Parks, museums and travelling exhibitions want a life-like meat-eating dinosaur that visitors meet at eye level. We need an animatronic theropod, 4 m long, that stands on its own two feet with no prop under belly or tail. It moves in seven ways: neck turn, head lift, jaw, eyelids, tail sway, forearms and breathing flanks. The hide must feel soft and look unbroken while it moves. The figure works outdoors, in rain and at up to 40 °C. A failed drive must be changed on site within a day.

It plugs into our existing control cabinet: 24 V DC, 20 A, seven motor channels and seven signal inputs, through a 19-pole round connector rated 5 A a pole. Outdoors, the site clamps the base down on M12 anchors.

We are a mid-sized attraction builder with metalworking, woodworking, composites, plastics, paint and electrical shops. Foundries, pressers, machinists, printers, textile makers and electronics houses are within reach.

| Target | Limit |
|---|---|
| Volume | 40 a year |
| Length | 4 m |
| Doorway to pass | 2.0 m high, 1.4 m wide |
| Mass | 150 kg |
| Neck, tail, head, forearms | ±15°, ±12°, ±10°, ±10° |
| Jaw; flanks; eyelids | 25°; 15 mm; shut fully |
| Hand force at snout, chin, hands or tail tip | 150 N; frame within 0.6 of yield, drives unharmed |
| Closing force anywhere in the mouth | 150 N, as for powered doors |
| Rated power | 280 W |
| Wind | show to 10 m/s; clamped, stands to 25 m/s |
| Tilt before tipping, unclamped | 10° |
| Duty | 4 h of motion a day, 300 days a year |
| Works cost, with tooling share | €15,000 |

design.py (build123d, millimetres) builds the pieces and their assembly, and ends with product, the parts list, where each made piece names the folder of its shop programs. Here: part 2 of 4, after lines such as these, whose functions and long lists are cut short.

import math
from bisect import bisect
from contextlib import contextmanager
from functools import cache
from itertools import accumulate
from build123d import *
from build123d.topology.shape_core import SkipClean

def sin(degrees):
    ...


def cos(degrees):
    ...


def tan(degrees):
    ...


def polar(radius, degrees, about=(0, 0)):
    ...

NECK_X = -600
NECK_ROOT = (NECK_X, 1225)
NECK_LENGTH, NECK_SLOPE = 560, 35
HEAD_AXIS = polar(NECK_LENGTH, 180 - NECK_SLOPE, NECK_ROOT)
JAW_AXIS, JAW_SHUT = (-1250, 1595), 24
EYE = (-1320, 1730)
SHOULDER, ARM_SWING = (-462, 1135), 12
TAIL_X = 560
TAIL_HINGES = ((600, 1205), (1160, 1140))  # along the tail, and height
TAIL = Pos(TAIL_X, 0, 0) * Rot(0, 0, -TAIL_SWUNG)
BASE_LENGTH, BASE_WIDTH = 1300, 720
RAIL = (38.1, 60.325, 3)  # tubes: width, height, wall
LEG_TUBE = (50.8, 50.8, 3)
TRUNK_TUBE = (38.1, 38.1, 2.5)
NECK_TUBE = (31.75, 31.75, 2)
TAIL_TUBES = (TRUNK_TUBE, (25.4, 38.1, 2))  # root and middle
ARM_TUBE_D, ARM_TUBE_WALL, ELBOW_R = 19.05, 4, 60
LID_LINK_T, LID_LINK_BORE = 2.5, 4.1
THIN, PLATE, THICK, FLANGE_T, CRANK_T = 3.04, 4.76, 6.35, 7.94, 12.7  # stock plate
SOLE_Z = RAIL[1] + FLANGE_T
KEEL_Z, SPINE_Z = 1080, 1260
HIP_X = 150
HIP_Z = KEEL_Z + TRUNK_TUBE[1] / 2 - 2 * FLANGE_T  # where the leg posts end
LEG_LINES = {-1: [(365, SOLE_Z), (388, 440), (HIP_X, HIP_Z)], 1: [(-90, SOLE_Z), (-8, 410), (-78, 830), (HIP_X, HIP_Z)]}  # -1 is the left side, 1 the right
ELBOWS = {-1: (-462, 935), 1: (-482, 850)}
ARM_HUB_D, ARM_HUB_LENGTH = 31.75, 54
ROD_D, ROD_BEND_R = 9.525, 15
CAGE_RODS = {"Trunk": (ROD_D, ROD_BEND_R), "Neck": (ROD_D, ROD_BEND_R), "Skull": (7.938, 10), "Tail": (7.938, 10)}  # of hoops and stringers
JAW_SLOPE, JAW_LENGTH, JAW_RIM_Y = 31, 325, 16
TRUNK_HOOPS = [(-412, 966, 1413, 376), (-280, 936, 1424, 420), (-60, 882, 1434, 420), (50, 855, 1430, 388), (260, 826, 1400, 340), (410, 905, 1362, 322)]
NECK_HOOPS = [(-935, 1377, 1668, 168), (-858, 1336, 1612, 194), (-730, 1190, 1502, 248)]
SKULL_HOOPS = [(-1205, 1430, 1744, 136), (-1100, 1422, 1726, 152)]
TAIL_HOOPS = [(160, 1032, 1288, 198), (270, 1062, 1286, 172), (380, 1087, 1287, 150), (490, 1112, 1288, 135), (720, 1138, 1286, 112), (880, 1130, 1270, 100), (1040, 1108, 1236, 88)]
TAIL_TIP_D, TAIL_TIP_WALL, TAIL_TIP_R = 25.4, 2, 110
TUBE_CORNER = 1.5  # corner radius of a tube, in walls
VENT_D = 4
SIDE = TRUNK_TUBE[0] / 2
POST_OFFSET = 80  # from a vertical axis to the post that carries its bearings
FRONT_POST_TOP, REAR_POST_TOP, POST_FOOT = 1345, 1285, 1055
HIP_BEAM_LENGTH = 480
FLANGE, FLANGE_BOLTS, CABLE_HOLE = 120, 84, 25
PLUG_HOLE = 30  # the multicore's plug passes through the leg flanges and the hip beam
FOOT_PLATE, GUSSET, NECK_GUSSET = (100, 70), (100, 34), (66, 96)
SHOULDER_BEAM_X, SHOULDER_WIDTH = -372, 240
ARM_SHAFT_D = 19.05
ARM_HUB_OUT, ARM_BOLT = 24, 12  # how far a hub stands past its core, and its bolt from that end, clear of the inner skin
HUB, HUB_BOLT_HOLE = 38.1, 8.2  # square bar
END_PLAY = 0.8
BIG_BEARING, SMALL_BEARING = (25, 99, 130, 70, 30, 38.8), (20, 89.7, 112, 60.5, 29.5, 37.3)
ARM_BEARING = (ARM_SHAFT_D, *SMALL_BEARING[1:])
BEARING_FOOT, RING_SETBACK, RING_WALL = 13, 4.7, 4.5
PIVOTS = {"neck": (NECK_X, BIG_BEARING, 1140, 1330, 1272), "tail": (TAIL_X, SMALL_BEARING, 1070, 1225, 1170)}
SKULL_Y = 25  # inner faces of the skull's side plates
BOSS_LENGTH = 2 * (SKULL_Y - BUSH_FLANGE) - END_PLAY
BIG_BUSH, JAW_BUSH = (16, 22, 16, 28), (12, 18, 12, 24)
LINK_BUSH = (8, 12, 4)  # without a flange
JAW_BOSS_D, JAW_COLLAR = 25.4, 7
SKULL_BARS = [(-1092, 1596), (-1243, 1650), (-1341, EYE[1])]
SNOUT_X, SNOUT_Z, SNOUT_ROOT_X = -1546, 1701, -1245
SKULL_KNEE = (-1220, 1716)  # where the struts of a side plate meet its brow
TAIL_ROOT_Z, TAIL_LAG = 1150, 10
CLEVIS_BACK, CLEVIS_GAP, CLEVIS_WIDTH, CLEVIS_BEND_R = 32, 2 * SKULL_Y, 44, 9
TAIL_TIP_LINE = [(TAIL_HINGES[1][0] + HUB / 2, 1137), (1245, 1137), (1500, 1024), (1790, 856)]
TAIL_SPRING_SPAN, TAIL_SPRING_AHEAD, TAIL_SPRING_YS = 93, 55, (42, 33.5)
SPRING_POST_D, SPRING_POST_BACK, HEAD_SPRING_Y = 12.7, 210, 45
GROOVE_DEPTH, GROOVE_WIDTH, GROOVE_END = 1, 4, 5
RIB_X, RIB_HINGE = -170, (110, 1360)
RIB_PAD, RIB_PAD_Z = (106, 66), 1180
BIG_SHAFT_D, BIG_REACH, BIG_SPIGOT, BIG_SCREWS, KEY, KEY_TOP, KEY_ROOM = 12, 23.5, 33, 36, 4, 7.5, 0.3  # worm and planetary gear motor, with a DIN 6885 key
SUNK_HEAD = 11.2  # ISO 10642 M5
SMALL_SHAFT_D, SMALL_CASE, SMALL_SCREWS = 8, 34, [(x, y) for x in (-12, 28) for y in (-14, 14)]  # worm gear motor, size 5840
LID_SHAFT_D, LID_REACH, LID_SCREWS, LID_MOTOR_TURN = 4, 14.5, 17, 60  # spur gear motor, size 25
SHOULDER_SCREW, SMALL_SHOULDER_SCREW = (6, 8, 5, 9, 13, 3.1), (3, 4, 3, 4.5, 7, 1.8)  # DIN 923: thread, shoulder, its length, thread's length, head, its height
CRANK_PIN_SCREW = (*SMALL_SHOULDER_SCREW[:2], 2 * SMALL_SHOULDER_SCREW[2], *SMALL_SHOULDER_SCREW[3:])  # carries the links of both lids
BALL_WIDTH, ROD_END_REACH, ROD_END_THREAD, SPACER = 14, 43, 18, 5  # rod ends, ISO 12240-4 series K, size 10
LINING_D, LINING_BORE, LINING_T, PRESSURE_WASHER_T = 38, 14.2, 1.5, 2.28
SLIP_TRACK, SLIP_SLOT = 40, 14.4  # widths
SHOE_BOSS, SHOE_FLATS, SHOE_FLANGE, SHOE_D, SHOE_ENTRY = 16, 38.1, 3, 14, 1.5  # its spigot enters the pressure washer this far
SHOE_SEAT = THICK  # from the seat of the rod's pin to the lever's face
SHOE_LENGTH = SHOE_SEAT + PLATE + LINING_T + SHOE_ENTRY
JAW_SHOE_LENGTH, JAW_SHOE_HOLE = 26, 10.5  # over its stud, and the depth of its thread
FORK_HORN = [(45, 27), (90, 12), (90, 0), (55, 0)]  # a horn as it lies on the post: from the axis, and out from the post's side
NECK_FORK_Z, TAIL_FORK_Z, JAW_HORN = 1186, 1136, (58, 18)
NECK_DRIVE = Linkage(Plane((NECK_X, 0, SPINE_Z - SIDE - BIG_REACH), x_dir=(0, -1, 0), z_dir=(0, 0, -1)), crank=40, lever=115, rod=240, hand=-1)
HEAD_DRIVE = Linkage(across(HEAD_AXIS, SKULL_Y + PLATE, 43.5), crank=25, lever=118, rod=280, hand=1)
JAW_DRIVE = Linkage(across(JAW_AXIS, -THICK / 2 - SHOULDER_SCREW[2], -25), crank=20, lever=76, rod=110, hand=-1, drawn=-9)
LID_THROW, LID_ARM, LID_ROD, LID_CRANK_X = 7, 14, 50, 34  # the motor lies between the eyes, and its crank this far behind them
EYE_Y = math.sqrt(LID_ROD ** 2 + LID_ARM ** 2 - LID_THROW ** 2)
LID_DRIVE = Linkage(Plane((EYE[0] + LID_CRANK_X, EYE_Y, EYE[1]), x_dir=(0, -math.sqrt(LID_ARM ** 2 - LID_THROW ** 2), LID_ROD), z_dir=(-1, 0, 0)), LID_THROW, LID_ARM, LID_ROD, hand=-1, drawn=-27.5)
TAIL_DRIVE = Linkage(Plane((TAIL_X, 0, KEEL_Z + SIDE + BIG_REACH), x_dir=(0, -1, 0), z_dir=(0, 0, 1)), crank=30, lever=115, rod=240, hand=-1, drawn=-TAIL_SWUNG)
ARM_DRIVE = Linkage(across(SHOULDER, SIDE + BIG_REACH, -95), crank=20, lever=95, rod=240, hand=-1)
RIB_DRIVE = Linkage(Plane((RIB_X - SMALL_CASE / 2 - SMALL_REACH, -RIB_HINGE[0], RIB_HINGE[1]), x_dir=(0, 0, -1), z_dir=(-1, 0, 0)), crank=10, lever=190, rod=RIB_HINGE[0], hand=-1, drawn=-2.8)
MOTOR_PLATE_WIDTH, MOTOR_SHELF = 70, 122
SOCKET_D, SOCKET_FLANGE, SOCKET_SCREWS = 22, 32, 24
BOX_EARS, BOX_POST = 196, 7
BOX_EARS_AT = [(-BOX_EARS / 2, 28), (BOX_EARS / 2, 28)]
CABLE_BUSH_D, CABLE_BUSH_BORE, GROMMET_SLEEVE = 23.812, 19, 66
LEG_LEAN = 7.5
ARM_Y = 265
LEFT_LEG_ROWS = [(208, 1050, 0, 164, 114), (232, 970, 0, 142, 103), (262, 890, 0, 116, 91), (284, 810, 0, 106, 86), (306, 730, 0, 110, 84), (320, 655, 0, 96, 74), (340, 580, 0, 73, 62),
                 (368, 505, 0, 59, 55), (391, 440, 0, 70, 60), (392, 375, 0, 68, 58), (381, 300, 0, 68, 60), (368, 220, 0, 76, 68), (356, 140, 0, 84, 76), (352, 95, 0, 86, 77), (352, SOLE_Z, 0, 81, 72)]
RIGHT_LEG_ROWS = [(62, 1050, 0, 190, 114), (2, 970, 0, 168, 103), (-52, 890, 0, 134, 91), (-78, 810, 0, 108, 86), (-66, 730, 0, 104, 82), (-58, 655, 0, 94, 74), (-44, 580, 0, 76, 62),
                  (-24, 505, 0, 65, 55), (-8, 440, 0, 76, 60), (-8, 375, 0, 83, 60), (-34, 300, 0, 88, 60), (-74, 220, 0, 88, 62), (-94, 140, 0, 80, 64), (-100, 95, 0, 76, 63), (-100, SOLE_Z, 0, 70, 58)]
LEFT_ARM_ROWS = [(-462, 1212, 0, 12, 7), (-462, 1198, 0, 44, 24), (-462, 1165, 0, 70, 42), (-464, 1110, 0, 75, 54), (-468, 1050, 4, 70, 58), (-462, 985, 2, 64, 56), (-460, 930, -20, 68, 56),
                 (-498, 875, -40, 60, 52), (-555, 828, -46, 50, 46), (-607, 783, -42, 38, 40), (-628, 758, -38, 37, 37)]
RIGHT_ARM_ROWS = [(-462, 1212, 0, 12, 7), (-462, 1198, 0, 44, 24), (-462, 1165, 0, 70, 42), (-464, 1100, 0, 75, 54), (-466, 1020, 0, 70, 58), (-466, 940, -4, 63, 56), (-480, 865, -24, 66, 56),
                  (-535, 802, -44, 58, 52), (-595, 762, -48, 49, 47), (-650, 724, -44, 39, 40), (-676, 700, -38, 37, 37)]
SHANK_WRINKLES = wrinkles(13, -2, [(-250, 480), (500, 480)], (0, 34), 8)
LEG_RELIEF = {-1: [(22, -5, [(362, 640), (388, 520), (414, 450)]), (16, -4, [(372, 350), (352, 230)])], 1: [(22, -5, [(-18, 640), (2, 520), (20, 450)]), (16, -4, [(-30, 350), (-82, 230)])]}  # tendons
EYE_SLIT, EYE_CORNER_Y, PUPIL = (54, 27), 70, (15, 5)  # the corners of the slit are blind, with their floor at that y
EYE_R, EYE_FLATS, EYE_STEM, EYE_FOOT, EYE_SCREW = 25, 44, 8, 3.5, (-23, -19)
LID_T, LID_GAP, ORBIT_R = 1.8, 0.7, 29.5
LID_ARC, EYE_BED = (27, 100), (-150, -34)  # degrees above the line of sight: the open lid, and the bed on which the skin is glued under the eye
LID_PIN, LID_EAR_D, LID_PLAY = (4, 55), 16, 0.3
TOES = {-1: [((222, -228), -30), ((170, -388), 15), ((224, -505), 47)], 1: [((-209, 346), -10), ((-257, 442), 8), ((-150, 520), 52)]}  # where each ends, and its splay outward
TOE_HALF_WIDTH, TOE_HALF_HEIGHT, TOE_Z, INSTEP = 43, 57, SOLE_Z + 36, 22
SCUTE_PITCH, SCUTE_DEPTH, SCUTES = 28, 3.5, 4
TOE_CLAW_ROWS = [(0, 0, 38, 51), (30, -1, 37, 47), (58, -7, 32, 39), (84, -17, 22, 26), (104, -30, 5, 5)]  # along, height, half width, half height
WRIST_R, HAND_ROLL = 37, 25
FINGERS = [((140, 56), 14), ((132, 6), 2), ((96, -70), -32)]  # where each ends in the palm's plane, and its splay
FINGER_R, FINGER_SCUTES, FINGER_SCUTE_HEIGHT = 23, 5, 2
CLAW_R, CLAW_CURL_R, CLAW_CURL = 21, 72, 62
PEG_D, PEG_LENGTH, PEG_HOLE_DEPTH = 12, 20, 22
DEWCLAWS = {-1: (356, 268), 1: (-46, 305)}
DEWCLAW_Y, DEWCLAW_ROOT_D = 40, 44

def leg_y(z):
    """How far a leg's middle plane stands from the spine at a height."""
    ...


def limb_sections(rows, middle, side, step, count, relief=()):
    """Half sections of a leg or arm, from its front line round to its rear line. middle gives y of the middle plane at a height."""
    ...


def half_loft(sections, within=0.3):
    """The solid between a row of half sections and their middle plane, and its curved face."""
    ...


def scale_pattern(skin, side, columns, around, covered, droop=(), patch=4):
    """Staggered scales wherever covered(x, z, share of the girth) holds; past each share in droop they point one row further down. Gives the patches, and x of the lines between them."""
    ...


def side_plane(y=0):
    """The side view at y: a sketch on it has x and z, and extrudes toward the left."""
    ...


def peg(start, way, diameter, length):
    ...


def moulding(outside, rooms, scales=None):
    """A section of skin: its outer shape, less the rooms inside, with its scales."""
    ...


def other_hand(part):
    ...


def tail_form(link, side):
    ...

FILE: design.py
def make_tail_root_skin_right():
    return moulding(*tail_form(0, 1))


def make_tail_middle_skin_left():
    return moulding(*tail_form(1, -1))


def make_tail_middle_skin_right():
    return moulding(*tail_form(1, 1))


def make_tail_tip_skin_left():
    return moulding(*tail_form(2, -1))


def make_tail_tip_skin_right():
    return moulding(*tail_form(2, 1))


# ---------------------------------------------------------------- skin of legs and arms
def bend_line(corners, radius):
    if len(corners) == 2:
        return Wire(Edge.make_line(*corners))
    with BuildLine() as path:
        FilletPolyline(corners, radius=radius)
    return path.wire()


def swept(path, diameter, wall=0):
    """Rod or tube bent along a path."""
    with BuildPart() as rod:
        with BuildSketch(Plane(path @ 0, x_dir=(0, 0, 1), z_dir=path % 0)), Locations(Rot(0, 0, 40)):
            Circle(diameter / 2)
            if wall:
                Circle(diameter / 2 - wall, mode=Mode.SUBTRACT)
        sweep(path=path)
    return rod.part


def bent(corners, radius, diameter, wall=0):
    return swept(bend_line(corners, radius), diameter, wall)


LEG_ROWS, ARM_ROWS = {-1: LEFT_LEG_ROWS, 1: RIGHT_LEG_ROWS}, {-1: LEFT_ARM_ROWS, 1: RIGHT_ARM_ROWS}
THIGH, ANKLE = slice(18), slice(-22, None)  # runs of a leg's sections


def leg_sections(side, face, step=16):
    return limb_sections(LEG_ROWS[side], lambda z: side * leg_y(z), face, step, 24, LEG_RELIEF[side] + SHANK_WRINKLES)


def all_round(inner, outer):
    """A limb in one solid, for what lies against it."""
    rings = [b[-5:0:-1] + a + b[-2:-5:-1] for a, b in zip(inner, outer)]
    return Solid.make_loft([Wire(Edge.make_spline([Vector(p) for p in ring], periodic=True, parameters=list(range(len(ring) + 1)))) for ring in rings])


def whole_leg(side, part):
    return all_round(leg_sections(side, -side)[part], leg_sections(side, side)[part])


def leg_plane(side):
    """A leg's middle plane: x as in the side view, y up the leg from the sole."""
    return Plane((0, side * leg_y(SOLE_Z), SOLE_Z), x_dir=(1, 0, 0), z_dir=(0, -cos(LEG_LEAN), -side * sin(LEG_LEAN)))


def dewclaw_place(side):
    x, z = DEWCLAWS[side]
    return Pos(x, side * (leg_y(z) - DEWCLAW_Y), z) * Rot(0, 0, -side * 90)


@cache
def leg_form(side, face):
    half, skin = half_loft(leg_sections(side, face, 8))
    line = [Vector(x, (z - SOLE_Z) / cos(LEG_LEAN)) for x, z in LEG_LINES[side]]
    with BuildPart() as channel:
        with BuildSketch(leg_plane(side)):
            with BuildLine():
                Polyline(line[0] + (line[0] - line[1]).normalized() * 20, *line[1:])
                offset(amount=LEG_TUBE[0] / 2, kind=Kind.INTERSECTION)
            make_face()
        extrude(amount=LEG_TUBE[1] / 2, both=True, dir=(0, 1, 0))
    if face != side:
        return half, [channel.part, dewclaw_place(side) * peg((-DEWCLAW_Y, 0, 0), (1, 0, 0), DEWCLAW_ROOT_D, 80)], None
    return half, [channel.part], scale_pattern(skin, face, 26, 16, lambda x, z, share: z > 760, patch=26)


def make_left_leg_outer_skin():
    return moulding(*leg_form(-1, -1))


def make_left_leg_inner_skin():
    return moulding(*leg_form(-1, 1))


def make_right_leg_outer_skin():
    return moulding(*leg_form(1, 1))


def make_right_leg_inner_skin():
    return moulding(*leg_form(1, -1))


def toe_claw_places(side):
    return [Pos(*end, TOE_Z) * Rot(0, 0, 180 - side * splay) for end, splay in TOES[side]]


def toe(side, end, splay):
    """One toe with its cross scutes; it rises into a tendon toward the ankle."""
    ankle = (LEG_LINES[side][0][0] + 15, side * leg_y(TOE_Z + TOE_HALF_HEIGHT))
    path = Edge.make_bezier(end, polar(-70, 180 - side * splay, end), polar(18, 180 - side * splay, ankle))
    count, sections = round(6 * path.length / SCUTE_PITCH), []
    for t in (k / count for k in range(count + 1)):
        scute = t * path.length / SCUTE_PITCH
        dip = SCUTE_DEPTH * cos(180 * scute) ** 6 * (scute < SCUTES + 0.5)
        half_width, rise, across = TOE_HALF_WIDTH + 10 * sin(180 * t ** 1.3) - 6 * t ** 3 - dip, TOE_HALF_HEIGHT + path.length * tan(INSTEP) * sin(105 * t) ** 2 - dip, (path % t).cross(Vector(0, 0, 1))
        turns = [-42 + 264 * k / 22 for k in range(23)]
        sections.append([path @ t + across * (half_width * cos(a)) + Vector(0, 0, TOE_Z + sin(a) * (rise if sin(a) > 0 else (TOE_Z - SOLE_Z) / sin(42))) for a in turns])
    return half_loft(sections, 0.4)[0]


def claw_sockets(claw_places):
    drilled = turned([(0, 0), (PEG_D / 2, 0), (PEG_D / 2, PEG_HOLE_DEPTH), (0, PEG_HOLE_DEPTH + 0.3 * PEG_D)])
    return [place * Rot(0, -90, 0) * drilled for place in claw_places]


def toes_form(side):
    with BuildPart() as foot:
        for end, splay in TOES[side]:
            add(toe(side, end, splay))
        add(whole_leg(side, ANKLE), mode=Mode.SUBTRACT)
    return foot.solids().sort_by(SortBy.VOLUME)[-1], claw_sockets(toe_claw_places(side))


def make_left_toes():
    return moulding(*toes_form(-1))


def make_right_toes():
    return moulding(*toes_form(1))


def make_toe_claw():
    with BuildPart() as claw:
        for x, z, half_width, half_height in TOE_CLAW_ROWS:
            with BuildSketch(Plane((x, 0, z), x_dir=(0, 0, -1), z_dir=(1, 0, 0))):
                Ellipse(half_height, half_width)
        loft()
        split(bisect_by=Plane.XY.offset(SOLE_Z - TOE_Z))
        add(peg((0, 0, 0), (-1, 0, 0), PEG_D, PEG_LENGTH))
        chamfer(claw.faces().sort_by(Axis.X)[0].edges(), 1)
    return claw.part


def make_dewclaw():
    with BuildPart() as claw:
        for x, z, droop, radius in ((22, 0, 0, DEWCLAW_ROOT_D / 2), (42, -3, 22, 23), (60, -20, 60, 24), (67, -46, 86, 20), (64, -72, 102, 12), (56, -92, 115, 2)):
            with BuildSketch(Plane((x, 0, z), x_dir=(-sin(droop), 0, -cos(droop)), z_dir=(cos(droop), 0, -sin(droop)))):
                Circle(radius)
        loft()
        extrude(claw.faces().filter_by(Plane.YZ)[0], amount=22)
    return claw.part


def arm_line(side):
    """The arm's core from the shoulder, round the elbow and the wrist, into the palm."""
    x, z, tilt = ARM_ROWS[side][-1][:3]
    return [SHOULDER, ELBOWS[side], polar(-25, tilt - 90, (x, z)), polar(40, tilt - 90, (x, z))]


@cache
def arm_form(side, face):
    half, skin = half_loft(limb_sections(ARM_ROWS[side], lambda z: side * ARM_Y, face, 12, 16))
    rooms = [side_plane(side * ARM_Y) * bent(arm_line(side), ELBOW_R, ARM_TUBE_D), peg((SHOULDER[0], side * (ARM_Y + ARM_HUB_OUT), SHOULDER[1]), (0, -side, 0), 64, 90)]
    return half, rooms, scale_pattern(skin, face, 20, 11, lambda x, z, share: z < SHOULDER[1] + 55 and 0.08 < share < 0.92, patch=20) if face == side else None


def make_left_arm_outer_skin():
    return moulding(*arm_form(-1, -1))


def make_left_arm_inner_skin():
    return moulding(*arm_form(-1, 1))


def make_right_arm_outer_skin():
    return moulding(*arm_form(1, 1))


def make_right_arm_inner_skin():
    return moulding(*arm_form(1, -1))


def hand_place(side):
    """x runs out along the hand, z out of its back."""
    x, z, tilt = ARM_ROWS[side][-1][:3]
    return Pos(x, side * ARM_Y, z) * Rot(0, 0, 180) * Rot(0, 90 + tilt, 0) * Rot(side * HAND_ROLL, 0, 0)


def finger_ends(side):
    return [Pos(x, side * y, 0) * Rot(0, 0, side * splay) for (x, y), splay in FINGERS]


def hand_form():
    with BuildPart() as hand:
        for x, y, half_width, half_thickness in ((0, 0, WRIST_R, WRIST_R), (25, 1, 43, 33), (50, 2, 52, 29), (72, -6, 46, 24), (92, -18, 26, 12)):
            with BuildSketch(Plane.YZ.offset(x)), Locations((y, 0)):
                Ellipse(half_width, half_thickness)
        loft()
        for (x, y), splay in FINGERS:
            path = Edge.make_bezier((22, -y / 5), polar(-45, -splay, (x, -y)), (x, -y))
            for t in (k / (6 * FINGER_SCUTES) for k in range(6 * FINGER_SCUTES + 1)):
                with BuildSketch(Plane(path @ t, x_dir=(0, 0, -1), z_dir=path % t)):
                    Circle(FINGER_R - 3 * (1 - t) ** 2 + FINGER_SCUTE_HEIGHT * sin(180 * FINGER_SCUTES * t) ** 2)
            loft()
    return hand.part, [peg((0, 0, 0), (1, 0, 0), ARM_TUBE_D, 42), *claw_sockets(finger_ends(-1))]


@cache
def make_left_hand():
    return moulding(*hand_form())


def make_right_hand():
    return other_hand(make_left_hand())


def make_finger_claw():
    with BuildPart() as claw:
        for t, share in ((0, 1), (0.25, 0.96), (0.5, 0.78), (0.75, 0.48), (1, 0.1)):
            curl = CLAW_CURL * t
            with BuildSketch(Plane((CLAW_CURL_R * sin(curl), 0, CLAW_CURL_R * (cos(curl) - 1)), x_dir=(-sin(curl), 0, -cos(curl)), z_dir=(cos(curl), 0, -sin(curl)))):
                Ellipse(CLAW_R * share, CLAW_R * share * 0.85)
        loft()
        add(peg((0, 0, 0), (-1, 0, 0), PEG_D, PEG_LENGTH))
        chamfer(claw.faces().sort_by(Axis.X)[0].edges(), 1)
    return claw.part


# ---------------------------------------------------------------- sawn tubes
def side_view(place):
    return (place.position.X, place.position.Z)


def leg_tubes(side, names):
    joints = [Vector(x, side * leg_y(z), z) for x, z in LEG_LINES[side]]
    runs = [(b - a).normalized() for a, b in zip(joints, joints[1:])]
    cuts = [UP, *(a + b for a, b in zip(runs, runs[1:])), UP]
    return {name: (LEG_TUBE, joints[k], joints[k + 1], leg_plane(side).z_dir, cuts[k], cuts[k + 1]) for k, name in enumerate(names)}


def in_tail(station, z):
    return (TAIL * Pos(station, 0, z)).position


BACK, RIGHT, UP, TAIL_WAY = Vector(1, 0, 0), Vector(0, 1, 0), Vector(0, 0, 1), Plane(TAIL).x_dir
RAIL_X, RAIL_Y, RAIL_Z = (BASE_LENGTH - RAIL[0]) / 2, (BASE_WIDTH - RAIL[0]) / 2, RAIL[1] / 2
FRONT_POST_X, REAR_POST_X, HIP_BEAM_Z = NECK_X + POST_OFFSET, TAIL_X - POST_OFFSET, KEEL_Z + SIDE + LEG_TUBE[1] / 2
TAIL_LINES = [[(HUB / 2, TAIL_ROOT_Z), (TAIL_HINGES[0][0] - CLEVIS_BACK - THICK, TAIL_HINGES[0][1])],
              [(TAIL_HINGES[0][0] + HUB / 2, TAIL_HINGES[0][1]), (TAIL_HINGES[1][0] - CLEVIS_BACK - THICK, TAIL_HINGES[1][1])], TAIL_TIP_LINE[:2]]

# Section, the two ends, the direction of its width, and the normals of the two cuts.
TUBES = {"Left rail": (RAIL, (-RAIL_X, -RAIL_Y, RAIL_Z), (RAIL_X, -RAIL_Y, RAIL_Z), RIGHT, BACK - RIGHT, BACK + RIGHT),
         "Right rail": (RAIL, (-RAIL_X, RAIL_Y, RAIL_Z), (RAIL_X, RAIL_Y, RAIL_Z), RIGHT, BACK + RIGHT, BACK - RIGHT),
         "Front rail": (RAIL, (-RAIL_X, -RAIL_Y, RAIL_Z), (-RAIL_X, RAIL_Y, RAIL_Z), -BACK, RIGHT - BACK, RIGHT + BACK),
         "Rear rail": (RAIL, (RAIL_X, -RAIL_Y, RAIL_Z), (RAIL_X, RAIL_Y, RAIL_Z), -BACK, RIGHT + BACK, RIGHT - BACK),
         "Cross rail": (RAIL, (0, RAIL[0] / 2 - RAIL_Y, RAIL_Z), (0, RAIL_Y - RAIL[0] / 2, RAIL_Z), -BACK, RIGHT, RIGHT),
         **leg_tubes(-1, ("Left ankle post", "Left leg post")), **leg_tubes(1, ("Right ankle post", "Right shin post", "Right thigh post")),
         "Trunk rail": (TRUNK_TUBE, (FRONT_POST_X + SIDE, 0, KEEL_Z), (REAR_POST_X - SIDE, 0, KEEL_Z), RIGHT, BACK, BACK),
         "Front post": (TRUNK_TUBE, (FRONT_POST_X, 0, POST_FOOT), (FRONT_POST_X, 0, FRONT_POST_TOP), RIGHT, UP, UP),
         "Rear post": (TRUNK_TUBE, (REAR_POST_X, 0, POST_FOOT), (REAR_POST_X, 0, REAR_POST_TOP), RIGHT, UP, UP),
         "Hip beam": (LEG_TUBE, (HIP_X, -HIP_BEAM_LENGTH / 2, HIP_BEAM_Z), (HIP_X, HIP_BEAM_LENGTH / 2, HIP_BEAM_Z), -BACK, RIGHT, RIGHT),
         "Hip strut": (TRUNK_TUBE, (HIP_X, 0, HIP_BEAM_Z + LEG_TUBE[1] / 2), (HIP_X, 0, SPINE_Z - SIDE), RIGHT, UP, UP),
         "Shoulder beam": (TRUNK_TUBE, (SHOULDER_BEAM_X, -SHOULDER_WIDTH / 2, KEEL_Z + 2 * SIDE), (SHOULDER_BEAM_X, SHOULDER_WIDTH / 2, KEEL_Z + 2 * SIDE), -BACK, RIGHT, RIGHT),
         "Neck beam": (NECK_TUBE, (NECK_X - HUB / 2, 0, NECK_ROOT[1] + HUB / 2 * tan(NECK_SLOPE)), (HEAD_AXIS[0] + HUB / 2 * cos(NECK_SLOPE), 0, HEAD_AXIS[1] - HUB / 2 * sin(NECK_SLOPE)),
                       RIGHT, BACK, Vector(-cos(NECK_SLOPE), 0, sin(NECK_SLOPE))),
         **{name: (tube, in_tail(*a), in_tail(*b), Plane(TAIL).y_dir, TAIL_WAY, TAIL_WAY) for name, tube, (a, b) in zip(("Tail root tube", "Tail middle tube"), TAIL_TUBES, TAIL_LINES)}}


def tube_cuts(name):
    """A tube's place, its length, and the mitre and bevel of each end."""
    _, a, b, wide, *normals = TUBES[name]
    run = Vector(b) - Vector(a)
    plane = Plane(a, x_dir=run, z_dir=run.cross(wide))
    return plane.location, run.length, [[math.degrees(math.atan(-n.dot(way) / n.dot(plane.x_dir))) for way in (plane.y_dir, plane.z_dir)] for n in normals]


def sawn_tube(name):
    (width, height, wall), (_, length, cuts) = TUBES[name][0], tube_cuts(name)
    with BuildPart() as tube:
        with BuildSketch(Plane.YZ.offset(-height)):
            RectangleRounded(width, height, TUBE_CORNER * wall)
            RectangleRounded(width - 2 * wall, height - 2 * wall, (TUBE_CORNER - 1) * wall, mode=Mode.SUBTRACT)
        extrude(amount=length + 2 * height)
        for x, (mitre, bevel), keep in zip((0, length), cuts, (Keep.TOP, Keep.BOTTOM)):
            split(bisect_by=Plane((x, 0, 0), z_dir=(1, -tan(mitre), -tan(bevel))), keep=keep)
        for hole in TUBE_HOLES.get(name, ()):
            add(peg(*hole), mode=Mode.SUBTRACT)
    return tube.part


def square(spacing, other=None):
    return [(a * spacing / 2, b * (other or spacing) / 2) for a in (-1, 1) for b in (-1, 1)]


SOCKET_AT = Vector(2 * RAIL_Y, -RAIL[0] / 2, 0)
# Start, direction, diameter, depth: the cable's way, the socket, drains in the base, and a vent in each tube that is welded shut
TUBE_HOLES = {"Right rail": [((RAIL_X + LEG_LINES[1][0][0], 0, RAIL_Z), -UP, CABLE_HOLE, 12), ((RAIL_X / 2, 0, -RAIL_Z), UP, 6, 8)],
              "Left rail": [((RAIL_X + LEG_LINES[-1][0][0], 0, RAIL_Z), -UP, 6, 8), ((RAIL_X / 2, 0, -RAIL_Z), UP, 6, 8)],
              "Cross rail": [((RAIL_Y, 0, -RAIL_Z), UP, 6, 8)],
              "Rear rail": [(SOCKET_AT, RIGHT, SOCKET_D, 12), *((SOCKET_AT + (x, 0, z), RIGHT, 3, 7) for x, z in square(SOCKET_SCREWS))],
              "Hip beam": [((HIP_BEAM_LENGTH / 2 + leg_y(HIP_Z), 0, LEG_TUBE[1] / 2), -UP, PLUG_HOLE, LEG_TUBE[1] + 10)],
              **{name: [((round(tube_cuts(name)[1] / 2), 0, -TUBES[name][0][1] / 2), UP, VENT_D, 6)] for name in ("Trunk rail", "Hip strut", "Neck beam", "Tail root tube", "Tail middle tube")}}


def make_left_rail():
    return sawn_tube("Left rail")


def make_right_rail():
    return sawn_tube("Right rail")


def make_front_rail():
    return sawn_tube("Front rail")


def make_rear_rail():
    return sawn_tube("Rear rail")


def make_cross_rail():
    return sawn_tube("Cross rail")


def make_left_ankle_post():
    return sawn_tube("Left ankle post")


def make_left_leg_post():
    return sawn_tube("Left leg post")


def make_right_ankle_post():
    return sawn_tube("Right ankle post")


def make_right_shin_post():
    return sawn_tube("Right shin post")


def make_right_thigh_post():
    return sawn_tube("Right thigh post")


def make_trunk_rail():
    return sawn_tube("Trunk rail")


def make_front_post():
    return sawn_tube("Front post")


def make_rear_post():
    return sawn_tube("Rear post")


def make_hip_beam():
    return sawn_tube("Hip beam")


def make_hip_strut():
    return sawn_tube("Hip strut")


def make_shoulder_beam():
    return sawn_tube("Shoulder beam")


def make_neck_beam():
    return sawn_tube("Neck beam")


def make_tail_root_tube():
    return sawn_tube("Tail root tube")


def make_tail_middle_tube():
    return sawn_tube("Tail middle tube")


# ---------------------------------------------------------------- bent rod and tube
def on_line(line, x):
    (ax, az), (bx, bz) = line
    return az + (bz - az) * (x - ax) / (bx - ax)


# Each hoop's row, the width of the tube that its two ends straddle, and the height of that tube.
HOOPS = {**{f"Trunk hoop {k}": (row, TRUNK_TUBE[0], SPINE_Z) for k, row in zip("ABCDEF", TRUNK_HOOPS)},
         **{f"Neck hoop {k}": (row, NECK_TUBE[0], on_line((NECK_ROOT, HEAD_AXIS), row[0])) for k, row in zip("ABC", NECK_HOOPS)},
         **{f"Skull hoop {k}": (row, 2 * (SKULL_Y + PLATE), on_line((HEAD_AXIS, JAW_AXIS), row[0])) for k, row in zip("AB", SKULL_HOOPS)},
         **{f"Tail hoop {k}": (row, TAIL_TUBES[row[0] > TAIL_HINGES[0][0]][0], on_line(TAIL_LINES[row[0] > TAIL_HINGES[0][0]], row[0])) for k, row in zip("ABCDEFG", TAIL_HOOPS)}}


def hoop_moves(name):
    """Where a hoop starts, measured from its tube's middle, and its straights (length) and bends (angle, radius)."""
    (_, low, top, width), tube, z = HOOPS[name]
    rod, bend = CAGE_RODS[name.split()[0]]
    radius, start = (width - rod) / 2, ((tube + rod) / 2, -tube / 4)
    lean = math.degrees(math.asin((start[0] + bend) / (radius - bend)))
    half = [(top - width / 2 + (radius - bend) * cos(lean) - z - start[1],), (90 + lean, bend), (90 - lean, radius), (top - low - width,)]
    return start, [*half, (180, radius), *half[::-1]]


def hoop(name):
    at, moves = hoop_moves(name)
    way = Vector(0, 1)
    with BuildLine() as path:
        for move in moves:
            stretch = JernArc(at, way, move[1], -move[0]) if move[1:] else Line(at, Vector(at) + way * move[0])
            at, way = stretch @ 1, stretch % 1
    return swept(path.wire(), CAGE_RODS[name.split()[0]][0])


def make_trunk_hoop_a():
    return hoop("Trunk hoop A")


def make_trunk_hoop_b():
    return hoop("Trunk hoop B")


def make_trunk_hoop_c():
    return hoop("Trunk hoop C")


def make_trunk_hoop_d():
    return hoop("Trunk hoop D")


def make_trunk_hoop_e():
    return hoop("Trunk hoop E")


def make_trunk_hoop_f():
    return hoop("Trunk hoop F")


def make_neck_hoop_a():
    return hoop("Neck hoop A")


def make_neck_hoop_b():
    return hoop("Neck hoop B")


def make_neck_hoop_c():
    return hoop("Neck hoop C")


def make_skull_hoop_a():
    return hoop("Skull hoop A")


def make_skull_hoop_b():
    return hoop("Skull hoop B")


def make_tail_hoop_a():
    return hoop("Tail hoop A")


def make_tail_hoop_b():
    return hoop("Tail hoop B")


def make_tail_hoop_c():
    return hoop("Tail hoop C")


def make_tail_hoop_d():
    return hoop("Tail hoop D")


def make_tail_hoop_e():
    return hoop("Tail hoop E")


def make_tail_hoop_f():
    return hoop("Tail hoop F")


def make_tail_hoop_g():
    return hoop("Tail hoop G")


# The hoops that each stringer ties together from inside; a pair along the flanks has its height at the first and the last hoop, the others lie at the bottom.
STRINGERS = {"Belly stringer": ("Trunk", "ABCDE", None), "Flank stringer": ("Trunk", "CDEF", (1175, 1175)), "Throat stringer": ("Neck", "ABC", None),
             "Tail root stringer": ("Tail", "ABCD", (1160, 1200)), "Tail middle stringer": ("Tail", "EFG", (1212, 1172))}
STRINGER_END = 10


def stringer_line(name):
    """A stringer's corners from its start, and the place of each copy."""
    part, letters, heights = STRINGERS[name]
    rows, rod = [HOOPS[f"{part} hoop {letter}"][0] for letter in letters], CAGE_RODS[part][0]
    rods = [Vector(x, (-width / 2 if heights else low) + rod / 2) for x, low, _, width in rows]
    runs = [(b - a).normalized() for a, b in zip(rods, rods[1:])]
    line = [p + UP.cross(a + b) * (rod + 0.05) / (1 + a.dot(b)) for p, a, b in zip(rods, runs[:1] + runs, runs + runs[-1:])]
    line = [line[0] - runs[0] * STRINGER_END, *(p for p, a, b in zip(line[1:], runs, runs[1:]) if a.get_angle(b) > 0.3), line[-1] + runs[-1] * STRINGER_END]
    x, y, _ = line[0]
    if not heights:
        return [(p.X - x, p.Y - y) for p in line], [Pos(x, 0, y) * Plane.XZ.location]
    slope = math.degrees(math.atan2(heights[1] - heights[0], rows[-1][0] - rows[0][0]))
    z = heights[0] + (x - rows[0][0]) * tan(slope)
    return [((p.X - x) / cos(slope), p.Y - y) for p in line], [Pos(x, y * cos(turn), z) * Rot(0, -slope, 0) * Rot(turn, 0, 0) for turn in (0, 180)]


def stringer(name):
    rod, bend = CAGE_RODS[STRINGERS[name][0]]
    return bent(stringer_line(name)[0], bend, rod)


def make_belly_stringer():
    return stringer("Belly stringer")


def make_flank_stringer():
    return stringer("Flank stringer")


def make_throat_stringer():
    return stringer("Throat stringer")


def make_tail_root_stringer():
    return stringer("Tail root stringer")


def make_tail_middle_stringer():
    return stringer("Tail middle stringer")


# Rods bent back on themselves: from the two ends to the middle of the bend, and half the distance between the legs
RIMS = {"Snout rim": (SNOUT_ROOT_X - SNOUT_X, SKULL_Y - ROD_D / 2), "Jaw rim": (JAW_LENGTH - JAW_BOSS_D / 2, JAW_RIM_Y)}


def rim(length, half):
    with BuildLine() as path:
        Line((0, -half), (length - half, -half))
        ThreePointArc((length - half, -half), (length, 0), (length - half, half))
        Line((length - half, half), (0, half))
    return swept(path.wire(), ROD_D)


def make_snout_rim():
    return rim(*RIMS["Snout rim"])


def make_jaw_rim():
    return rim(*RIMS["Jaw rim"])


def short_of_bend(name, width):
    """How far behind the middle of a rim's bend a square end of that width meets it."""
    half = RIMS[name][1]
    return half - math.sqrt((half - ROD_D / 2) ** 2 - width ** 2 / 4)


SNOUT_RIDGE = [(short_of_bend("Snout rim", ROD_D), 0), (30, 0), (78, SKULL_BARS[2][1] - SNOUT_Z), (SKULL_BARS[2][0] - ROD_D / 2 - SNOUT_X, SKULL_BARS[2][1] - SNOUT_Z)]


def from_first(line):
    return [(x - line[0][0], z - line[0][1]) for x, z in line]


def arm_core_line(side):
    line = from_first(arm_line(side))
    return [tuple(Vector(line[1]).normalized() * (ARM_HUB_D / 2))[:2], *line[1:]]


def make_snout_ridge():
    return bent(SNOUT_RIDGE, ROD_BEND_R, ROD_D)


def make_tail_tip_tube():
    return bent(from_first(TAIL_TIP_LINE), TAIL_TIP_R, TAIL_TIP_D, TAIL_TIP_WALL)


def make_left_arm_core():
    return bent(arm_core_line(-1), ELBOW_R, ARM_TUBE_D, ARM_TUBE_WALL)


def make_right_arm_core():
    return bent(arm_core_line(1), ELBOW_R, ARM_TUBE_D, ARM_TUBE_WALL)


# ---------------------------------------------------------------- plates
def bar(a, b, width):
    """The outline of a round-ended bar between two points."""
    with BuildSketch() as strip, Locations((Vector(a) + Vector(b)) / 2):
        SlotCenterToCenter(math.dist(a, b), width, rotation=math.degrees(math.atan2(b[1] - a[1], b[0] - a[0])))
    return strip.sketch


def plate(outline, thickness, holes=()):
    """A flat piece from its outline; holes are (diameter, places)."""
    with BuildPart() as flat:
        with BuildSketch():
            add(outline)
        extrude(amount=thickness, dir=UP)
        for diameter, places in holes:
            with Locations(*places):
                Hole(diameter / 2)
    return flat.part


def rounded_polygon(corners, radius):
    with BuildSketch() as shape:
        Polygon(*corners, align=None)
        fillet(shape.vertices(), radius)
    return shape.sketch


def oblong(x0, x1, width, radius):
    return rounded_polygon([(x0, -width / 2), (x1, -width / 2), (x1, width / 2), (x0, width / 2)], radius)


MIDDLE = [(0, 0)]


def make_foot_plate():
    return plate(oblong(-FOOT_PLATE[0] / 2, FOOT_PLATE[0] / 2, FOOT_PLATE[1], 20), FLANGE_T, [(CABLE_BUSH_D + 0.3, MIDDLE)])


def make_leg_flange():
    return plate(oblong(-FLANGE / 2, FLANGE / 2, FLANGE, 12), FLANGE_T, [(PLUG_HOLE, MIDDLE), (13.5, square(FLANGE_BOLTS))])


def make_gusset():
    return plate(rounded_polygon([(8, 0), (GUSSET[0], 0), (GUSSET[0], 6), (8, GUSSET[1]), (0, GUSSET[1]), (0, 8)], 1.5), PLATE)


def make_neck_gusset():
    """Lies on the side of the neck's beam; the origin is where the beam's middle meets the hub."""
    reach, height = NECK_GUSSET
    rise, half = reach * tan(NECK_SLOPE), NECK_TUBE[1] / 2 - 2
    return plate(rounded_polygon([(0, -height / 2), (0, height / 2), (-reach, rise + half), (-reach, rise - half)], 2), THIN)


def bearing_plate(bearing):
    """Carries a flange bearing; its notch fits round the post."""
    bore, bolts = bearing[:2]
    half = [(-38, 26), (-18, bolts / 2 + 16), (18, bolts / 2 + 16), (POST_OFFSET + 10, 32)]
    with BuildSketch() as outline:
        add(rounded_polygon([(x, -y) for x, y in half] + half[::-1], 8))
        with Locations((POST_OFFSET, 0)):
            Rectangle(2 * SIDE, 2 * SIDE + 0.3, mode=Mode.SUBTRACT)
    return plate(outline.sketch, FLANGE_T, [(bore + 13, MIDDLE), (11, [(0, -bolts / 2), (0, bolts / 2)])])


def make_neck_bearing_plate():
    return bearing_plate(BIG_BEARING)


def make_tail_bearing_plate():
    return bearing_plate(SMALL_BEARING)


def make_shoulder_plate():
    bolts, rear, low = ARM_BEARING[1], SHOULDER_BEAM_X + SIDE + 6 - SHOULDER[0], KEEL_Z + SIDE - 6 - SHOULDER[1]
    outline = rounded_polygon([(-bolts / 2 - 15, -16), (-20, low), (rear, low), (rear, 10), (20, 33), (-20, 33), (-bolts / 2 - 15, 16)], 6)
    return plate(outline, THICK, [(32, MIDDLE), (11, [(-bolts / 2, 0), (bolts / 2, 0)])])


def motor_plate(reach):
    """Carries a large gear motor; it reaches that far from the motor's axis to its weld."""
    with BuildPart() as shelf:
        add(plate(oblong(-MOTOR_PLATE_WIDTH / 2, reach, MOTOR_PLATE_WIDTH, 5), FLANGE_T, [(BIG_SPIGOT + 0.5, MIDDLE)]))
        with Locations(*((x, y, FLANGE_T) for x, y in square(BIG_SCREWS))):
            CounterSinkHole(5.5 / 2, SUNK_HEAD / 2, counter_sink_angle=90)
    return shelf.part


def make_motor_shelf():
    return motor_plate(MOTOR_SHELF)


def make_arm_motor_plate():
    return motor_plate(KEEL_Z + SIDE - 6 - ARM_DRIVE.at_motor.position.Z)


def make_head_motor_plate():
    x, z = side_view(HEAD_DRIVE.at_motor)
    return motor_plate((x - NECK_X) * sin(NECK_SLOPE) + (z - NECK_ROOT[1]) * cos(NECK_SLOPE) - NECK_TUBE[1] / 2)


def make_rib_motor_plate():
    z = RIB_DRIVE.at_motor.position.Z
    low, top = KEEL_Z + SIDE - z, SPINE_Z - SIDE - z
    outline = rounded_polygon([(-14, low), (14, low), (38, -24), (38, 24), (14, top), (-14, top), (-22, 24), (-22, -24)], 3)
    return plate(outline, PLATE, [(14, MIDDLE), (4.5, SMALL_SCREWS)])


def make_box_plate():
    return plate(oblong(-BOX_EARS / 2 - 10, BOX_EARS / 2 + 10, SPINE_Z - KEEL_Z - 2 * SIDE, 3), THIN, [(5.5, BOX_EARS_AT), (70, [(-45, 0), (45, 0)])])


def make_rib_mast():
    y, z = RIB_HINGE[0], SPINE_Z + SIDE - RIB_HINGE[1]
    with BuildSketch() as outline:
        Polygon((-7, -9), (y - 28, z + 12), (y - 14, z), (y + 14, z), (y + 14, z + 12), (7, 9), align=None)
        Circle(13)
    return plate(outline.sketch, PLATE, [(LINK_BUSH[1], MIDDLE)])


PAD_Y = TRUNK_HOOPS[1][3] / 2 - RIB_HINGE[0] - THIN


def make_rib():
    pin, foot = tuple(RIB_DRIVE.plane.to_local_coords(RIB_DRIVE.at_pin.position))[:2], RIB_HINGE[1] - RIB_PAD_Z
    with BuildSketch() as outline:
        add([bar((0, 0), pin, 18), bar(pin, (pin[0], PAD_Y - 12), 16), bar((0, 0), (85, 62), 14), bar((85, 62), (foot - 15, PAD_Y - 10), 14)])
        Circle(12)
        with Locations((foot, PAD_Y - 9)):
            RectangleRounded(56, 18, 2)
    return plate(outline.sketch, THICK, [(SHOULDER_SCREW[0], [(0, 0), pin])])


def make_rib_panel():
    return plate(oblong(-RIB_PAD[0] / 2, RIB_PAD[0] / 2, RIB_PAD[1], 25), THIN)


def make_skull_plate():
    """One side of the skull, with the lifting lever, about the head's axis."""
    def at(x, z):
        return (x - HEAD_AXIS[0], z - HEAD_AXIS[1])
    lever, motor, knee, jaw, eye, bars = at(*side_view(HEAD_DRIVE.at_pin)), at(*side_view(JAW_DRIVE.at_motor)), at(*SKULL_KNEE), at(*JAW_AXIS), at(*EYE), [at(*b) for b in SKULL_BARS]
    screws, low, links = [(motor[0] - y, motor[1] - x) for x, y in SMALL_SCREWS], SNOUT_Z - 7 - HEAD_AXIS[1], eye[0] + LID_CRANK_X - CRANK_PIN_SCREW[2]
    with BuildSketch() as outline:
        Circle(22)
        add([bar((0, 0), lever, 30), bar((0, 0), jaw, 32), bar((0, 0), motor, 26), bar(jaw, (knee[0] - 16, knee[1] - 8), 24), bar(motor, (knee[0] + 12, knee[1] - 12), 20)])
        with Locations((motor[0], motor[1] - 8)):
            RectangleRounded(46, 60, 8)
        add(rounded_polygon([(bars[2][0] - 10, low), (knee[0] + 18, low), (knee[0] + 18, knee[1] + 10), (knee[0] - 44, eye[1] + 12), (bars[2][0] - 10, eye[1] + 12)], 6))
        add(bar((links, eye[1] - 12), (links, eye[1] + 2 * LID_ARM), 16), mode=Mode.SUBTRACT)  # the link to the eyelid passes here
        with Locations(at(*side_view(JAW_DRIVE.at_pin))):
            Circle(7, mode=Mode.SUBTRACT)  # the link's screw and its driver pass here
    return plate(outline.sketch, PLATE, [(BIG_BUSH[0], MIDDLE), (JAW_BUSH[0], [jaw]), (10.2, [lever]), (14, [motor]), (4.5, screws), (EYE_STEM + 0.2, [eye]), (3, [Vector(eye) + EYE_SCREW])])


def make_eyelid_motor_plate():
    """Stands across the skull between its side plates; the origin is on the motor's axis."""
    low = SNOUT_Z + ROD_D / 2 + 4 - EYE[1]
    return plate(rounded_polygon([(-SKULL_Y, low), (SKULL_Y, low), (SKULL_Y, 13), (-SKULL_Y, 13)], 1.5), PLATE, [(7.5, MIDDLE), (3.4, [polar(k * LID_SCREWS / 2, LID_MOTOR_TURN) for k in (-1, 1)])])


def make_jaw_blade():
    """The jaw's keel, about the jaw's axis. Its two horns stop on the skull bar above it."""
    (x, z, _), tip = Vector(SKULL_BARS[1]) - Vector(JAW_AXIS), JAW_LENGTH - short_of_bend("Jaw rim", THICK)
    middle, (length, width) = math.degrees(math.atan2(z, x)) - JAW_DRIVE.drawn, JAW_HORN
    with BuildSketch() as outline:
        Polygon((0, -16), (tip, -5), (tip, 5), (0, 16), rotation=180 + JAW_SLOPE, align=None)
        Circle(JAW_BOSS_D / 2 + JAW_COLLAR)
        for side in (-1, 1):
            offset = side * (ROD_D + width) / 2
            add(bar((0, offset), (length, offset), width), rotation=middle + side * JAW_DRIVE.stop)
    return plate(outline.sketch, THICK, [(JAW_BOSS_D + 0.2, MIDDLE)])


def lever(length, hub, thickness):
    """Stands on the side of a square hub; the origin is on the hub's axis."""
    with BuildSketch() as outline:
        with BuildLine():
            Polyline((length, 14), (hub / 2, hub / 2 - 1), (hub / 2, 1 - hub / 2), (length, -14))
            ThreePointArc((length, -14), (length + 14, 0), (length, 14))
        make_face()
    return plate(outline.sketch, thickness, [(10.2, [(length, 0)])])


def slip_lever(drive, start, half_root):
    """Outline of a lever with an arc slot, long enough for the link to reach either stop wherever the crank stands."""
    track = CenterArc((0, 0), drive.lever, -2 * drive.stop, 4 * drive.stop)
    with BuildSketch() as outline:
        Polygon((start, -half_root), polar(drive.lever, -drive.stop), polar(drive.lever, drive.stop), (start, half_root), align=None)
        SlotArc(track, SLIP_TRACK)
        SlotArc(track, SLIP_SLOT, mode=Mode.SUBTRACT)
    return outline.sketch


def make_swing_lever():
    return plate(slip_lever(NECK_DRIVE, HUB / 2, HUB / 2 - 1), PLATE)


def make_jaw_lever():
    collar = JAW_BOSS_D / 2 + JAW_COLLAR
    arm = slip_lever(JAW_DRIVE, 0, collar)
    with BuildSketch() as outline:
        add(arm)
        Circle(collar)
    return plate(outline.sketch, PLATE, [(JAW_BOSS_D + 0.2, MIDDLE)])


def stop_fork(drive):
    """Stands on a hub and straddles the post; at each stop one horn lands flat on the post's side. The origin is on the hub's axis."""
    half = [(HUB / 2, HUB / 2 - 1), *(polar(SIDE + out, drive.stop + 90, polar(along, drive.stop)) for along, out in FORK_HORN)]
    with BuildSketch() as outline:
        Polygon(*((x, -y) for x, y in half), *half[::-1], align=None)
        fillet(outline.vertices().sort_by(Axis.X)[2:], 4)
    return plate(outline.sketch, CRANK_T)


def make_neck_stop_fork():
    return stop_fork(NECK_DRIVE)


def make_tail_stop_fork():
    return stop_fork(TAIL_DRIVE)


def washer(outside, bore, thickness):
    with BuildSketch() as disc:
        Circle(outside / 2)
    return plate(disc.sketch, thickness, [(bore, MIDDLE)])


def make_pressure_washer():
    return washer(LINING_D, LINING_BORE, PRESSURE_WASHER_T)


def make_arm_lever():
    return lever(ARM_DRIVE.lever, ARM_HUB_D, THICK)


# Cranks: bore, width, thickness, thread of the pin, set screw, depth of the shaft's key or flat from its axis.
BIG_CRANK, SMALL_CRANK, LID_CRANK = (BIG_SHAFT_D, 30, CRANK_T, 10, 5, KEY_TOP), (SMALL_SHAFT_D, 20, FLANGE_T, 6, 4, 3), (LID_SHAFT_D, 12, THICK, 3, 3, 1.5)


def crank(throw, kind):
    bore, width, thickness, pin, screw, seat = kind
    with BuildPart() as arm:
        add(plate(bar((0, 0), (throw, 0), width), thickness, [(bore, MIDDLE), (pin, [(throw, 0)])]))
        if seat > bore / 2:
            Box(seat + KEY_ROOM, KEY, 3 * thickness, align=(Align.MAX, Align.CENTER, Align.CENTER), mode=Mode.SUBTRACT)
        add(peg((0, 0, thickness / 2), -BACK, screw, width), mode=Mode.SUBTRACT)
    return arm.part


CRANKS = {"Neck crank": (NECK_DRIVE.crank, BIG_CRANK), "Head crank": (HEAD_DRIVE.crank, BIG_CRANK), "Tail crank": (TAIL_DRIVE.crank, BIG_CRANK), "Arm crank": (ARM_DRIVE.crank, BIG_CRANK),
          "Jaw crank": (JAW_DRIVE.crank, SMALL_CRANK), "Rib crank": (RIB_DRIVE.crank, SMALL_CRANK), "Eyelid crank": (LID_DRIVE.crank, LID_CRANK)}


def make_neck_crank():
    return crank(*CRANKS["Neck crank"])


def make_head_crank():
    return crank(*CRANKS["Head crank"])


def make_tail_crank():
    return crank(*CRANKS["Tail crank"])


def make_arm_crank():
    return crank(*CRANKS["Arm crank"])


def make_jaw_crank():
    return crank(*CRANKS["Jaw crank"])


def make_rib_crank():
    return crank(*CRANKS["Rib crank"])


def make_eyelid_crank():
    return crank(*CRANKS["Eyelid crank"])


def link(length, width, bore, thickness):
    return plate(bar((0, 0), (length, 0), width), thickness, [(bore, [(0, 0), (length, 0)])])


def make_flat_link():
    return link(JAW_DRIVE.rod, 20, LINK_BUSH[1], PLATE)


def make_eyelid_link():
    return link(LID_ROD, 10, LID_LINK_BORE, LID_LINK_T)


def make_tail_clevis():
    with BuildPart() as fork:
        with BuildSketch(Plane.XZ):
            with Locations((-CLEVIS_BACK - THICK, 0)):
                RectangleRounded(90, CLEVIS_GAP + 2 * THICK, CLEVIS_BEND_R + THICK, align=(Align.MIN, Align.CENTER))
            with Locations((-CLEVIS_BACK, 0)):
                RectangleRounded(100, CLEVIS_GAP, CLEVIS_BEND_R, align=(Align.MIN, Align.CENTER), mode=Mode.SUBTRACT)
        extrude(amount=CLEVIS_WIDTH, both=True)
        extrude(bar((-2 * CLEVIS_BACK, 0), (0, 0), CLEVIS_WIDTH), amount=CLEVIS_GAP, both=True, mode=Mode.INTERSECT)
        Hole(BIG_BUSH[0] / 2)
    return fork.part


def make_tail_stop():
    """Stands in the back of a clevis; at each end of its swing the boss lands flat on one of the two slopes. The origin is on the pin."""
    ridge = -HUB / 2 / cos(TAIL_LAG)
    eaves = ridge - HUB / 2 * tan(TAIL_LAG)
    return plate(rounded_polygon([(-CLEVIS_BACK, -HUB / 2), (eaves, -HUB / 2), (ridge, 0), (eaves, HUB / 2), (-CLEVIS_BACK, HUB / 2)], 1.5), CRANK_T)


# ---------------------------------------------------------------- hubs, shafts and pins
LEAD_IN, RUNNING = 0.5, 0.04  # chamfer at bores and shoe ends; what a running shaft is under its bore


def hub(size, length, bore, bolt=None):
    """Square bar, bored along z; bolt is a cross hole along y: diameter, height."""
    with BuildPart() as block:
        with BuildSketch():
            Rectangle(size, size)
            Circle(bore / 2, mode=Mode.SUBTRACT)
        extrude(amount=length)
        chamfer(block.edges().filter_by(GeomType.CIRCLE), LEAD_IN)
        if bolt:
            add(peg((0, -size, bolt[1]), RIGHT, bolt[0], 2 * size), mode=Mode.SUBTRACT)
    return block.part


def pivot_hub(pivot):
    _, bearing, low, top, bolt = PIVOTS[pivot]
    return HUB, top - low - 2 * bearing[5] - END_PLAY, bearing[0], (HUB_BOLT_HOLE, bolt - low - bearing[5])


HUBS = {"Neck hub": pivot_hub("neck"), "Tail hub": pivot_hub("tail"), "Arm hub": (ARM_HUB_D, ARM_HUB_LENGTH, ARM_SHAFT_D, (6.2, ARM_BOLT)),
        "Hinge boss": (HUB, BOSS_LENGTH, BIG_BUSH[1])}


def make_neck_hub():
    return hub(*HUBS["Neck hub"])


def make_tail_hub():
    return hub(*HUBS["Tail hub"])


def make_arm_hub():
    return hub(*HUBS["Arm hub"])


def make_hinge_boss():
    return hub(*HUBS["Hinge boss"])


def make_jaw_boss():
    with BuildPart() as boss:
        with BuildSketch():
            Circle(JAW_BOSS_D / 2)
            Circle(JAW_BUSH[1] / 2, mode=Mode.SUBTRACT)
        extrude(amount=BOSS_LENGTH)
        chamfer(boss.edges().filter_by(GeomType.CIRCLE).group_by(SortBy.RADIUS)[0], LEAD_IN)
    return boss.part


def turned(profile):
    """Turned about z from its outline, as radius and height."""
    with BuildPart() as piece:
        with BuildSketch(Plane.XZ):
            Polygon(*profile, align=None)
        revolve(axis=Axis.Z)
    return piece.part


CLIPS = {16: (12, 23, 1.3), 12: (9, 18.5, 1.1)}  # DIN 6799 by the pin's size: groove, outside, thickness
PIN_HEAD, PIN_TAIL, CLIP_PLAY, GROOVE_PLAY = 3, 5, 0.8, 0.05
SKULL_GRIP, CLEVIS_GRIP = 2 * (SKULL_Y + PLATE) + CLIP_PLAY, CLEVIS_GAP + 2 * THICK + CLIP_PLAY


def pin(size, head, length, grip=None, bolt=None):
    """A headed pin whose shank points down from z = 0, with a clip's groove at grip or a cross hole at bolt."""
    r = (size - RUNNING) / 2
    with BuildPart() as piece:
        add(turned([(0, PIN_HEAD), (0, -length), (r - 1, -length), (r, 1 - length), (r, 0), (head / 2, 0), (head / 2, PIN_HEAD)]))
        if grip:
            with BuildSketch(Plane.XY.offset(-grip)):
                Circle(size)
                Circle(CLIPS[size][0] / 2, mode=Mode.SUBTRACT)
            extrude(amount=-CLIPS[size][2] - GROOVE_PLAY, mode=Mode.SUBTRACT)
        if bolt:
            add(peg((0, -size, -bolt), RIGHT, HUB_BOLT_HOLE, 2 * size), mode=Mode.SUBTRACT)
    return piece.part


def pivot_shaft(pivot, head):
    _, bearing, low, top, bolt = PIVOTS[pivot]
    return bearing[0], head, top - RING_SETBACK - low, None, top - RING_SETBACK - bolt


PINS = {"Neck shaft": pivot_shaft("neck", 31.75), "Tail shaft": pivot_shaft("tail", 25.4), "Head pin": (BIG_BUSH[0], 22.225, SKULL_GRIP + PIN_TAIL, SKULL_GRIP),
        "Jaw pin": (JAW_BUSH[0], 17.462, SKULL_GRIP + PIN_TAIL, SKULL_GRIP), "Tail pin": (BIG_BUSH[0], 22.225, CLEVIS_GRIP + PIN_TAIL, CLEVIS_GRIP)}


def make_neck_shaft():
    return pin(*PINS["Neck shaft"])


def make_tail_shaft():
    return pin(*PINS["Tail shaft"])


def make_head_pin():
    return pin(*PINS["Head pin"])


def make_jaw_pin():
    return pin(*PINS["Jaw pin"])


def make_tail_pin():
    return pin(*PINS["Tail pin"])


ARM_SHAFT_END = ARM_Y + ARM_HUB_OUT

ARM_LEVER_HUB_Y = SIDE + 8 + ARM_HUB_LENGTH
ARM_SHAFT = Plane((SHOULDER[0], 0, SHOULDER[1]), x_dir=-UP, z_dir=RIGHT)


def arm_hub_plane(side):
    """The hub of the left (-1) or right (1) arm, or of the lever (0): x along what it carries."""
    if not side:
        return Plane((SHOULDER[0], ARM_LEVER_HUB_Y, SHOULDER[1]), x_dir=ARM_DRIVE.plane.x_dir, z_dir=-RIGHT)
    return Plane((SHOULDER[0], side * ARM_SHAFT_END, SHOULDER[1]), x_dir=(ELBOWS[side][0] - SHOULDER[0], 0, ELBOWS[side][1] - SHOULDER[1]), z_dir=RIGHT * -side)


def arm_shaft_holes():
    hubs = [Plane(ARM_SHAFT.location.inverse() * arm_hub_plane(side).location) for side in (-1, 0, 1)]
    return [(h.from_local_coords((0, -ARM_SHAFT_D / 2, ARM_BOLT)), h.y_dir, 6.2, ARM_SHAFT_D + 4) for h in hubs]


def make_arm_shaft():
    with BuildPart() as shaft:
        Cylinder((ARM_SHAFT_D - RUNNING) / 2, 2 * ARM_SHAFT_END)
        chamfer(shaft.edges().filter_by(GeomType.CIRCLE), 0.3)
        add([peg(*hole) for hole in arm_shaft_holes()], mode=Mode.SUBTRACT)
    return shaft.part


def make_skull_bar():
    with BuildPart() as rod:
        Cylinder(ROD_D / 2, 2 * SKULL_Y)
    return rod.part


SPACER_D, SPACER_BORE = 14.287, 10.2
CABLE_BUSH_MOUTH, CABLE_BUSH_PROUD = 1.5, 4


def make_rod_end_spacer():
    return turned([(SPACER_BORE / 2, 0), (SPACER_D / 2, 0), (SPACER_D / 2, SPACER), (SPACER_BORE / 2, SPACER)])


def shoe_body():
    """The seat for the rod's pin at z = 0, a hexagon flange, and the spigot that runs in the lever's slot and carries the washers."""
    r, face = SHOE_D / 2, LINING_T - SHOE_SEAT
    with BuildPart() as shoe:
        add(turned([(0, 0), (0, -SHOE_LENGTH), (r - LEAD_IN, -SHOE_LENGTH), (r, LEAD_IN - SHOE_LENGTH), (r, face), (SHOE_BOSS / 2, face), (SHOE_BOSS / 2, 0)]))
        add(hexagon(SHOE_FLATS, face, face + SHOE_FLANGE))
    return shoe.part


def make_slip_shoe():
    """The rod end's bolt, threaded to its head, is tightened in it, and runs on through the disc springs to their nut."""
    with BuildPart() as shoe:
        add(shoe_body())
        Hole(BIG_CRANK[3] / 2)
    return shoe.part


def make_jaw_slip_shoe():
    """Takes the link's shoulder screw at one end; the disc springs and their nut sit on its stud."""
    thread = SHOULDER_SCREW[0]
    with BuildPart() as shoe:
        add([shoe_body(), shank(thread, JAW_SHOE_LENGTH)])
        Hole(thread / 2, JAW_SHOE_HOLE)
    return shoe.part


def make_cable_bush():
    """Lines the holes in the right rail and foot plate, where the multicore turns up into the leg."""
    bore, outside, length = CABLE_BUSH_BORE / 2, CABLE_BUSH_D / 2, RAIL[2] + FLANGE_T + CABLE_BUSH_PROUD
    return turned([(bore + CABLE_BUSH_MOUTH, 0), (outside, 0), (outside, length), (bore + CABLE_BUSH_MOUTH, length), (bore, length - CABLE_BUSH_MOUTH), (bore, CABLE_BUSH_MOUTH)])


def anchor(diameter, start, end, grooves, width):
    """A rod with a groove for each spring's hook."""
    with BuildPart() as rod:
        add(peg((0, 0, start), UP, diameter, end - start))
        for z in grooves:
            with BuildSketch(Plane.XY.offset(z)):
                Circle(diameter)
                Circle(diameter / 2 - GROOVE_DEPTH, mode=Mode.SUBTRACT)
            extrude(amount=width / 2, both=True, mode=Mode.SUBTRACT)
    return rod.part


ANCHOR_BARS = ("Long anchor bar", "Short anchor bar")
ANCHORS = {"Neck anchor post": (SPRING_POST_D, NECK_TUBE[0] / 2, HEAD_SPRING_Y + GROOVE_END, [HEAD_SPRING_Y], GROOVE_WIDTH),
           "Skull anchor post": (SPRING_POST_D, SKULL_Y + PLATE, HEAD_SPRING_Y + GROOVE_END, [HEAD_SPRING_Y], GROOVE_WIDTH),
           **{name: (ROD_D, -y - GROOVE_END, y + GROOVE_END, [y, -y], GROOVE_WIDTH) for name, y in zip(ANCHOR_BARS, TAIL_SPRING_YS)}}


def make_neck_anchor_post():
    return anchor(*ANCHORS["Neck anchor post"])


def make_skull_anchor_post():
    return anchor(*ANCHORS["Skull anchor post"])


def make_long_anchor_bar():
    return anchor(*ANCHORS["Long anchor bar"])


def make_short_anchor_bar():
    return anchor(*ANCHORS["Short anchor bar"])


# ---------------------------------------------------------------- eyes and board
def ball_sector(radius, start, end):
    """A slice of a ball about x, between two angles above the line of sight, which is z."""
    with BuildPart() as sector:
        with BuildSketch(Plane((0, 0, 0), x_dir=BACK, z_dir=(0, -cos(start), sin(start)))):
            Circle(radius)
            Rectangle(2 * radius, radius, align=(Align.CENTER, Align.MIN), mode=Mode.INTERSECT)
        revolve(axis=Axis((0, 0, 0), -BACK), revolution_arc=end - start)
    return sector.part


def eye(up):
    """A ball that fills its socket and carries the pin of its lid; its foot is screwed to the skull's side plate. It looks along z; up is the sign of y that points upward."""
    root, screw = SKULL_Y + PLATE - EYE_Y, (EYE_SCREW[0], up * EYE_SCREW[1])
    with BuildPart() as ball:
        Sphere(EYE_R, rotation=(0, 90, 0))
        add(ball_sector(ORBIT_R, *sorted(up * a for a in EYE_BED)))
        with Locations((0, 0, root)):
            Box(EYE_FLATS, 4 * EYE_R, 4 * EYE_R, align=(Align.CENTER, Align.CENTER, Align.MIN), mode=Mode.INTERSECT)
        with BuildSketch(Plane.XY.offset(root)):
            add(bar((0, 0), screw, 11))
        extrude(amount=EYE_FOOT, dir=UP)
        add(turned([(0, root), (0, root - PLATE), (EYE_STEM / 2 - LEAD_IN, root - PLATE), (EYE_STEM / 2, root - PLATE + LEAD_IN), (EYE_STEM / 2, root)]))
        add([peg((*screw, root), UP, 3.4, EYE_FOOT), peg((*screw, root + EYE_FOOT), UP, 7, 2 * EYE_R), peg(BACK * -EYE_R, BACK, LID_PIN[0] + 0.1, 2 * EYE_R)], mode=Mode.SUBTRACT)
        with BuildSketch(Plane.XY.offset(EYE_R - 5)):
            SlotOverall(*PUPIL, rotation=90)
        extrude(amount=EYE_R, mode=Mode.SUBTRACT)
    return ball.part
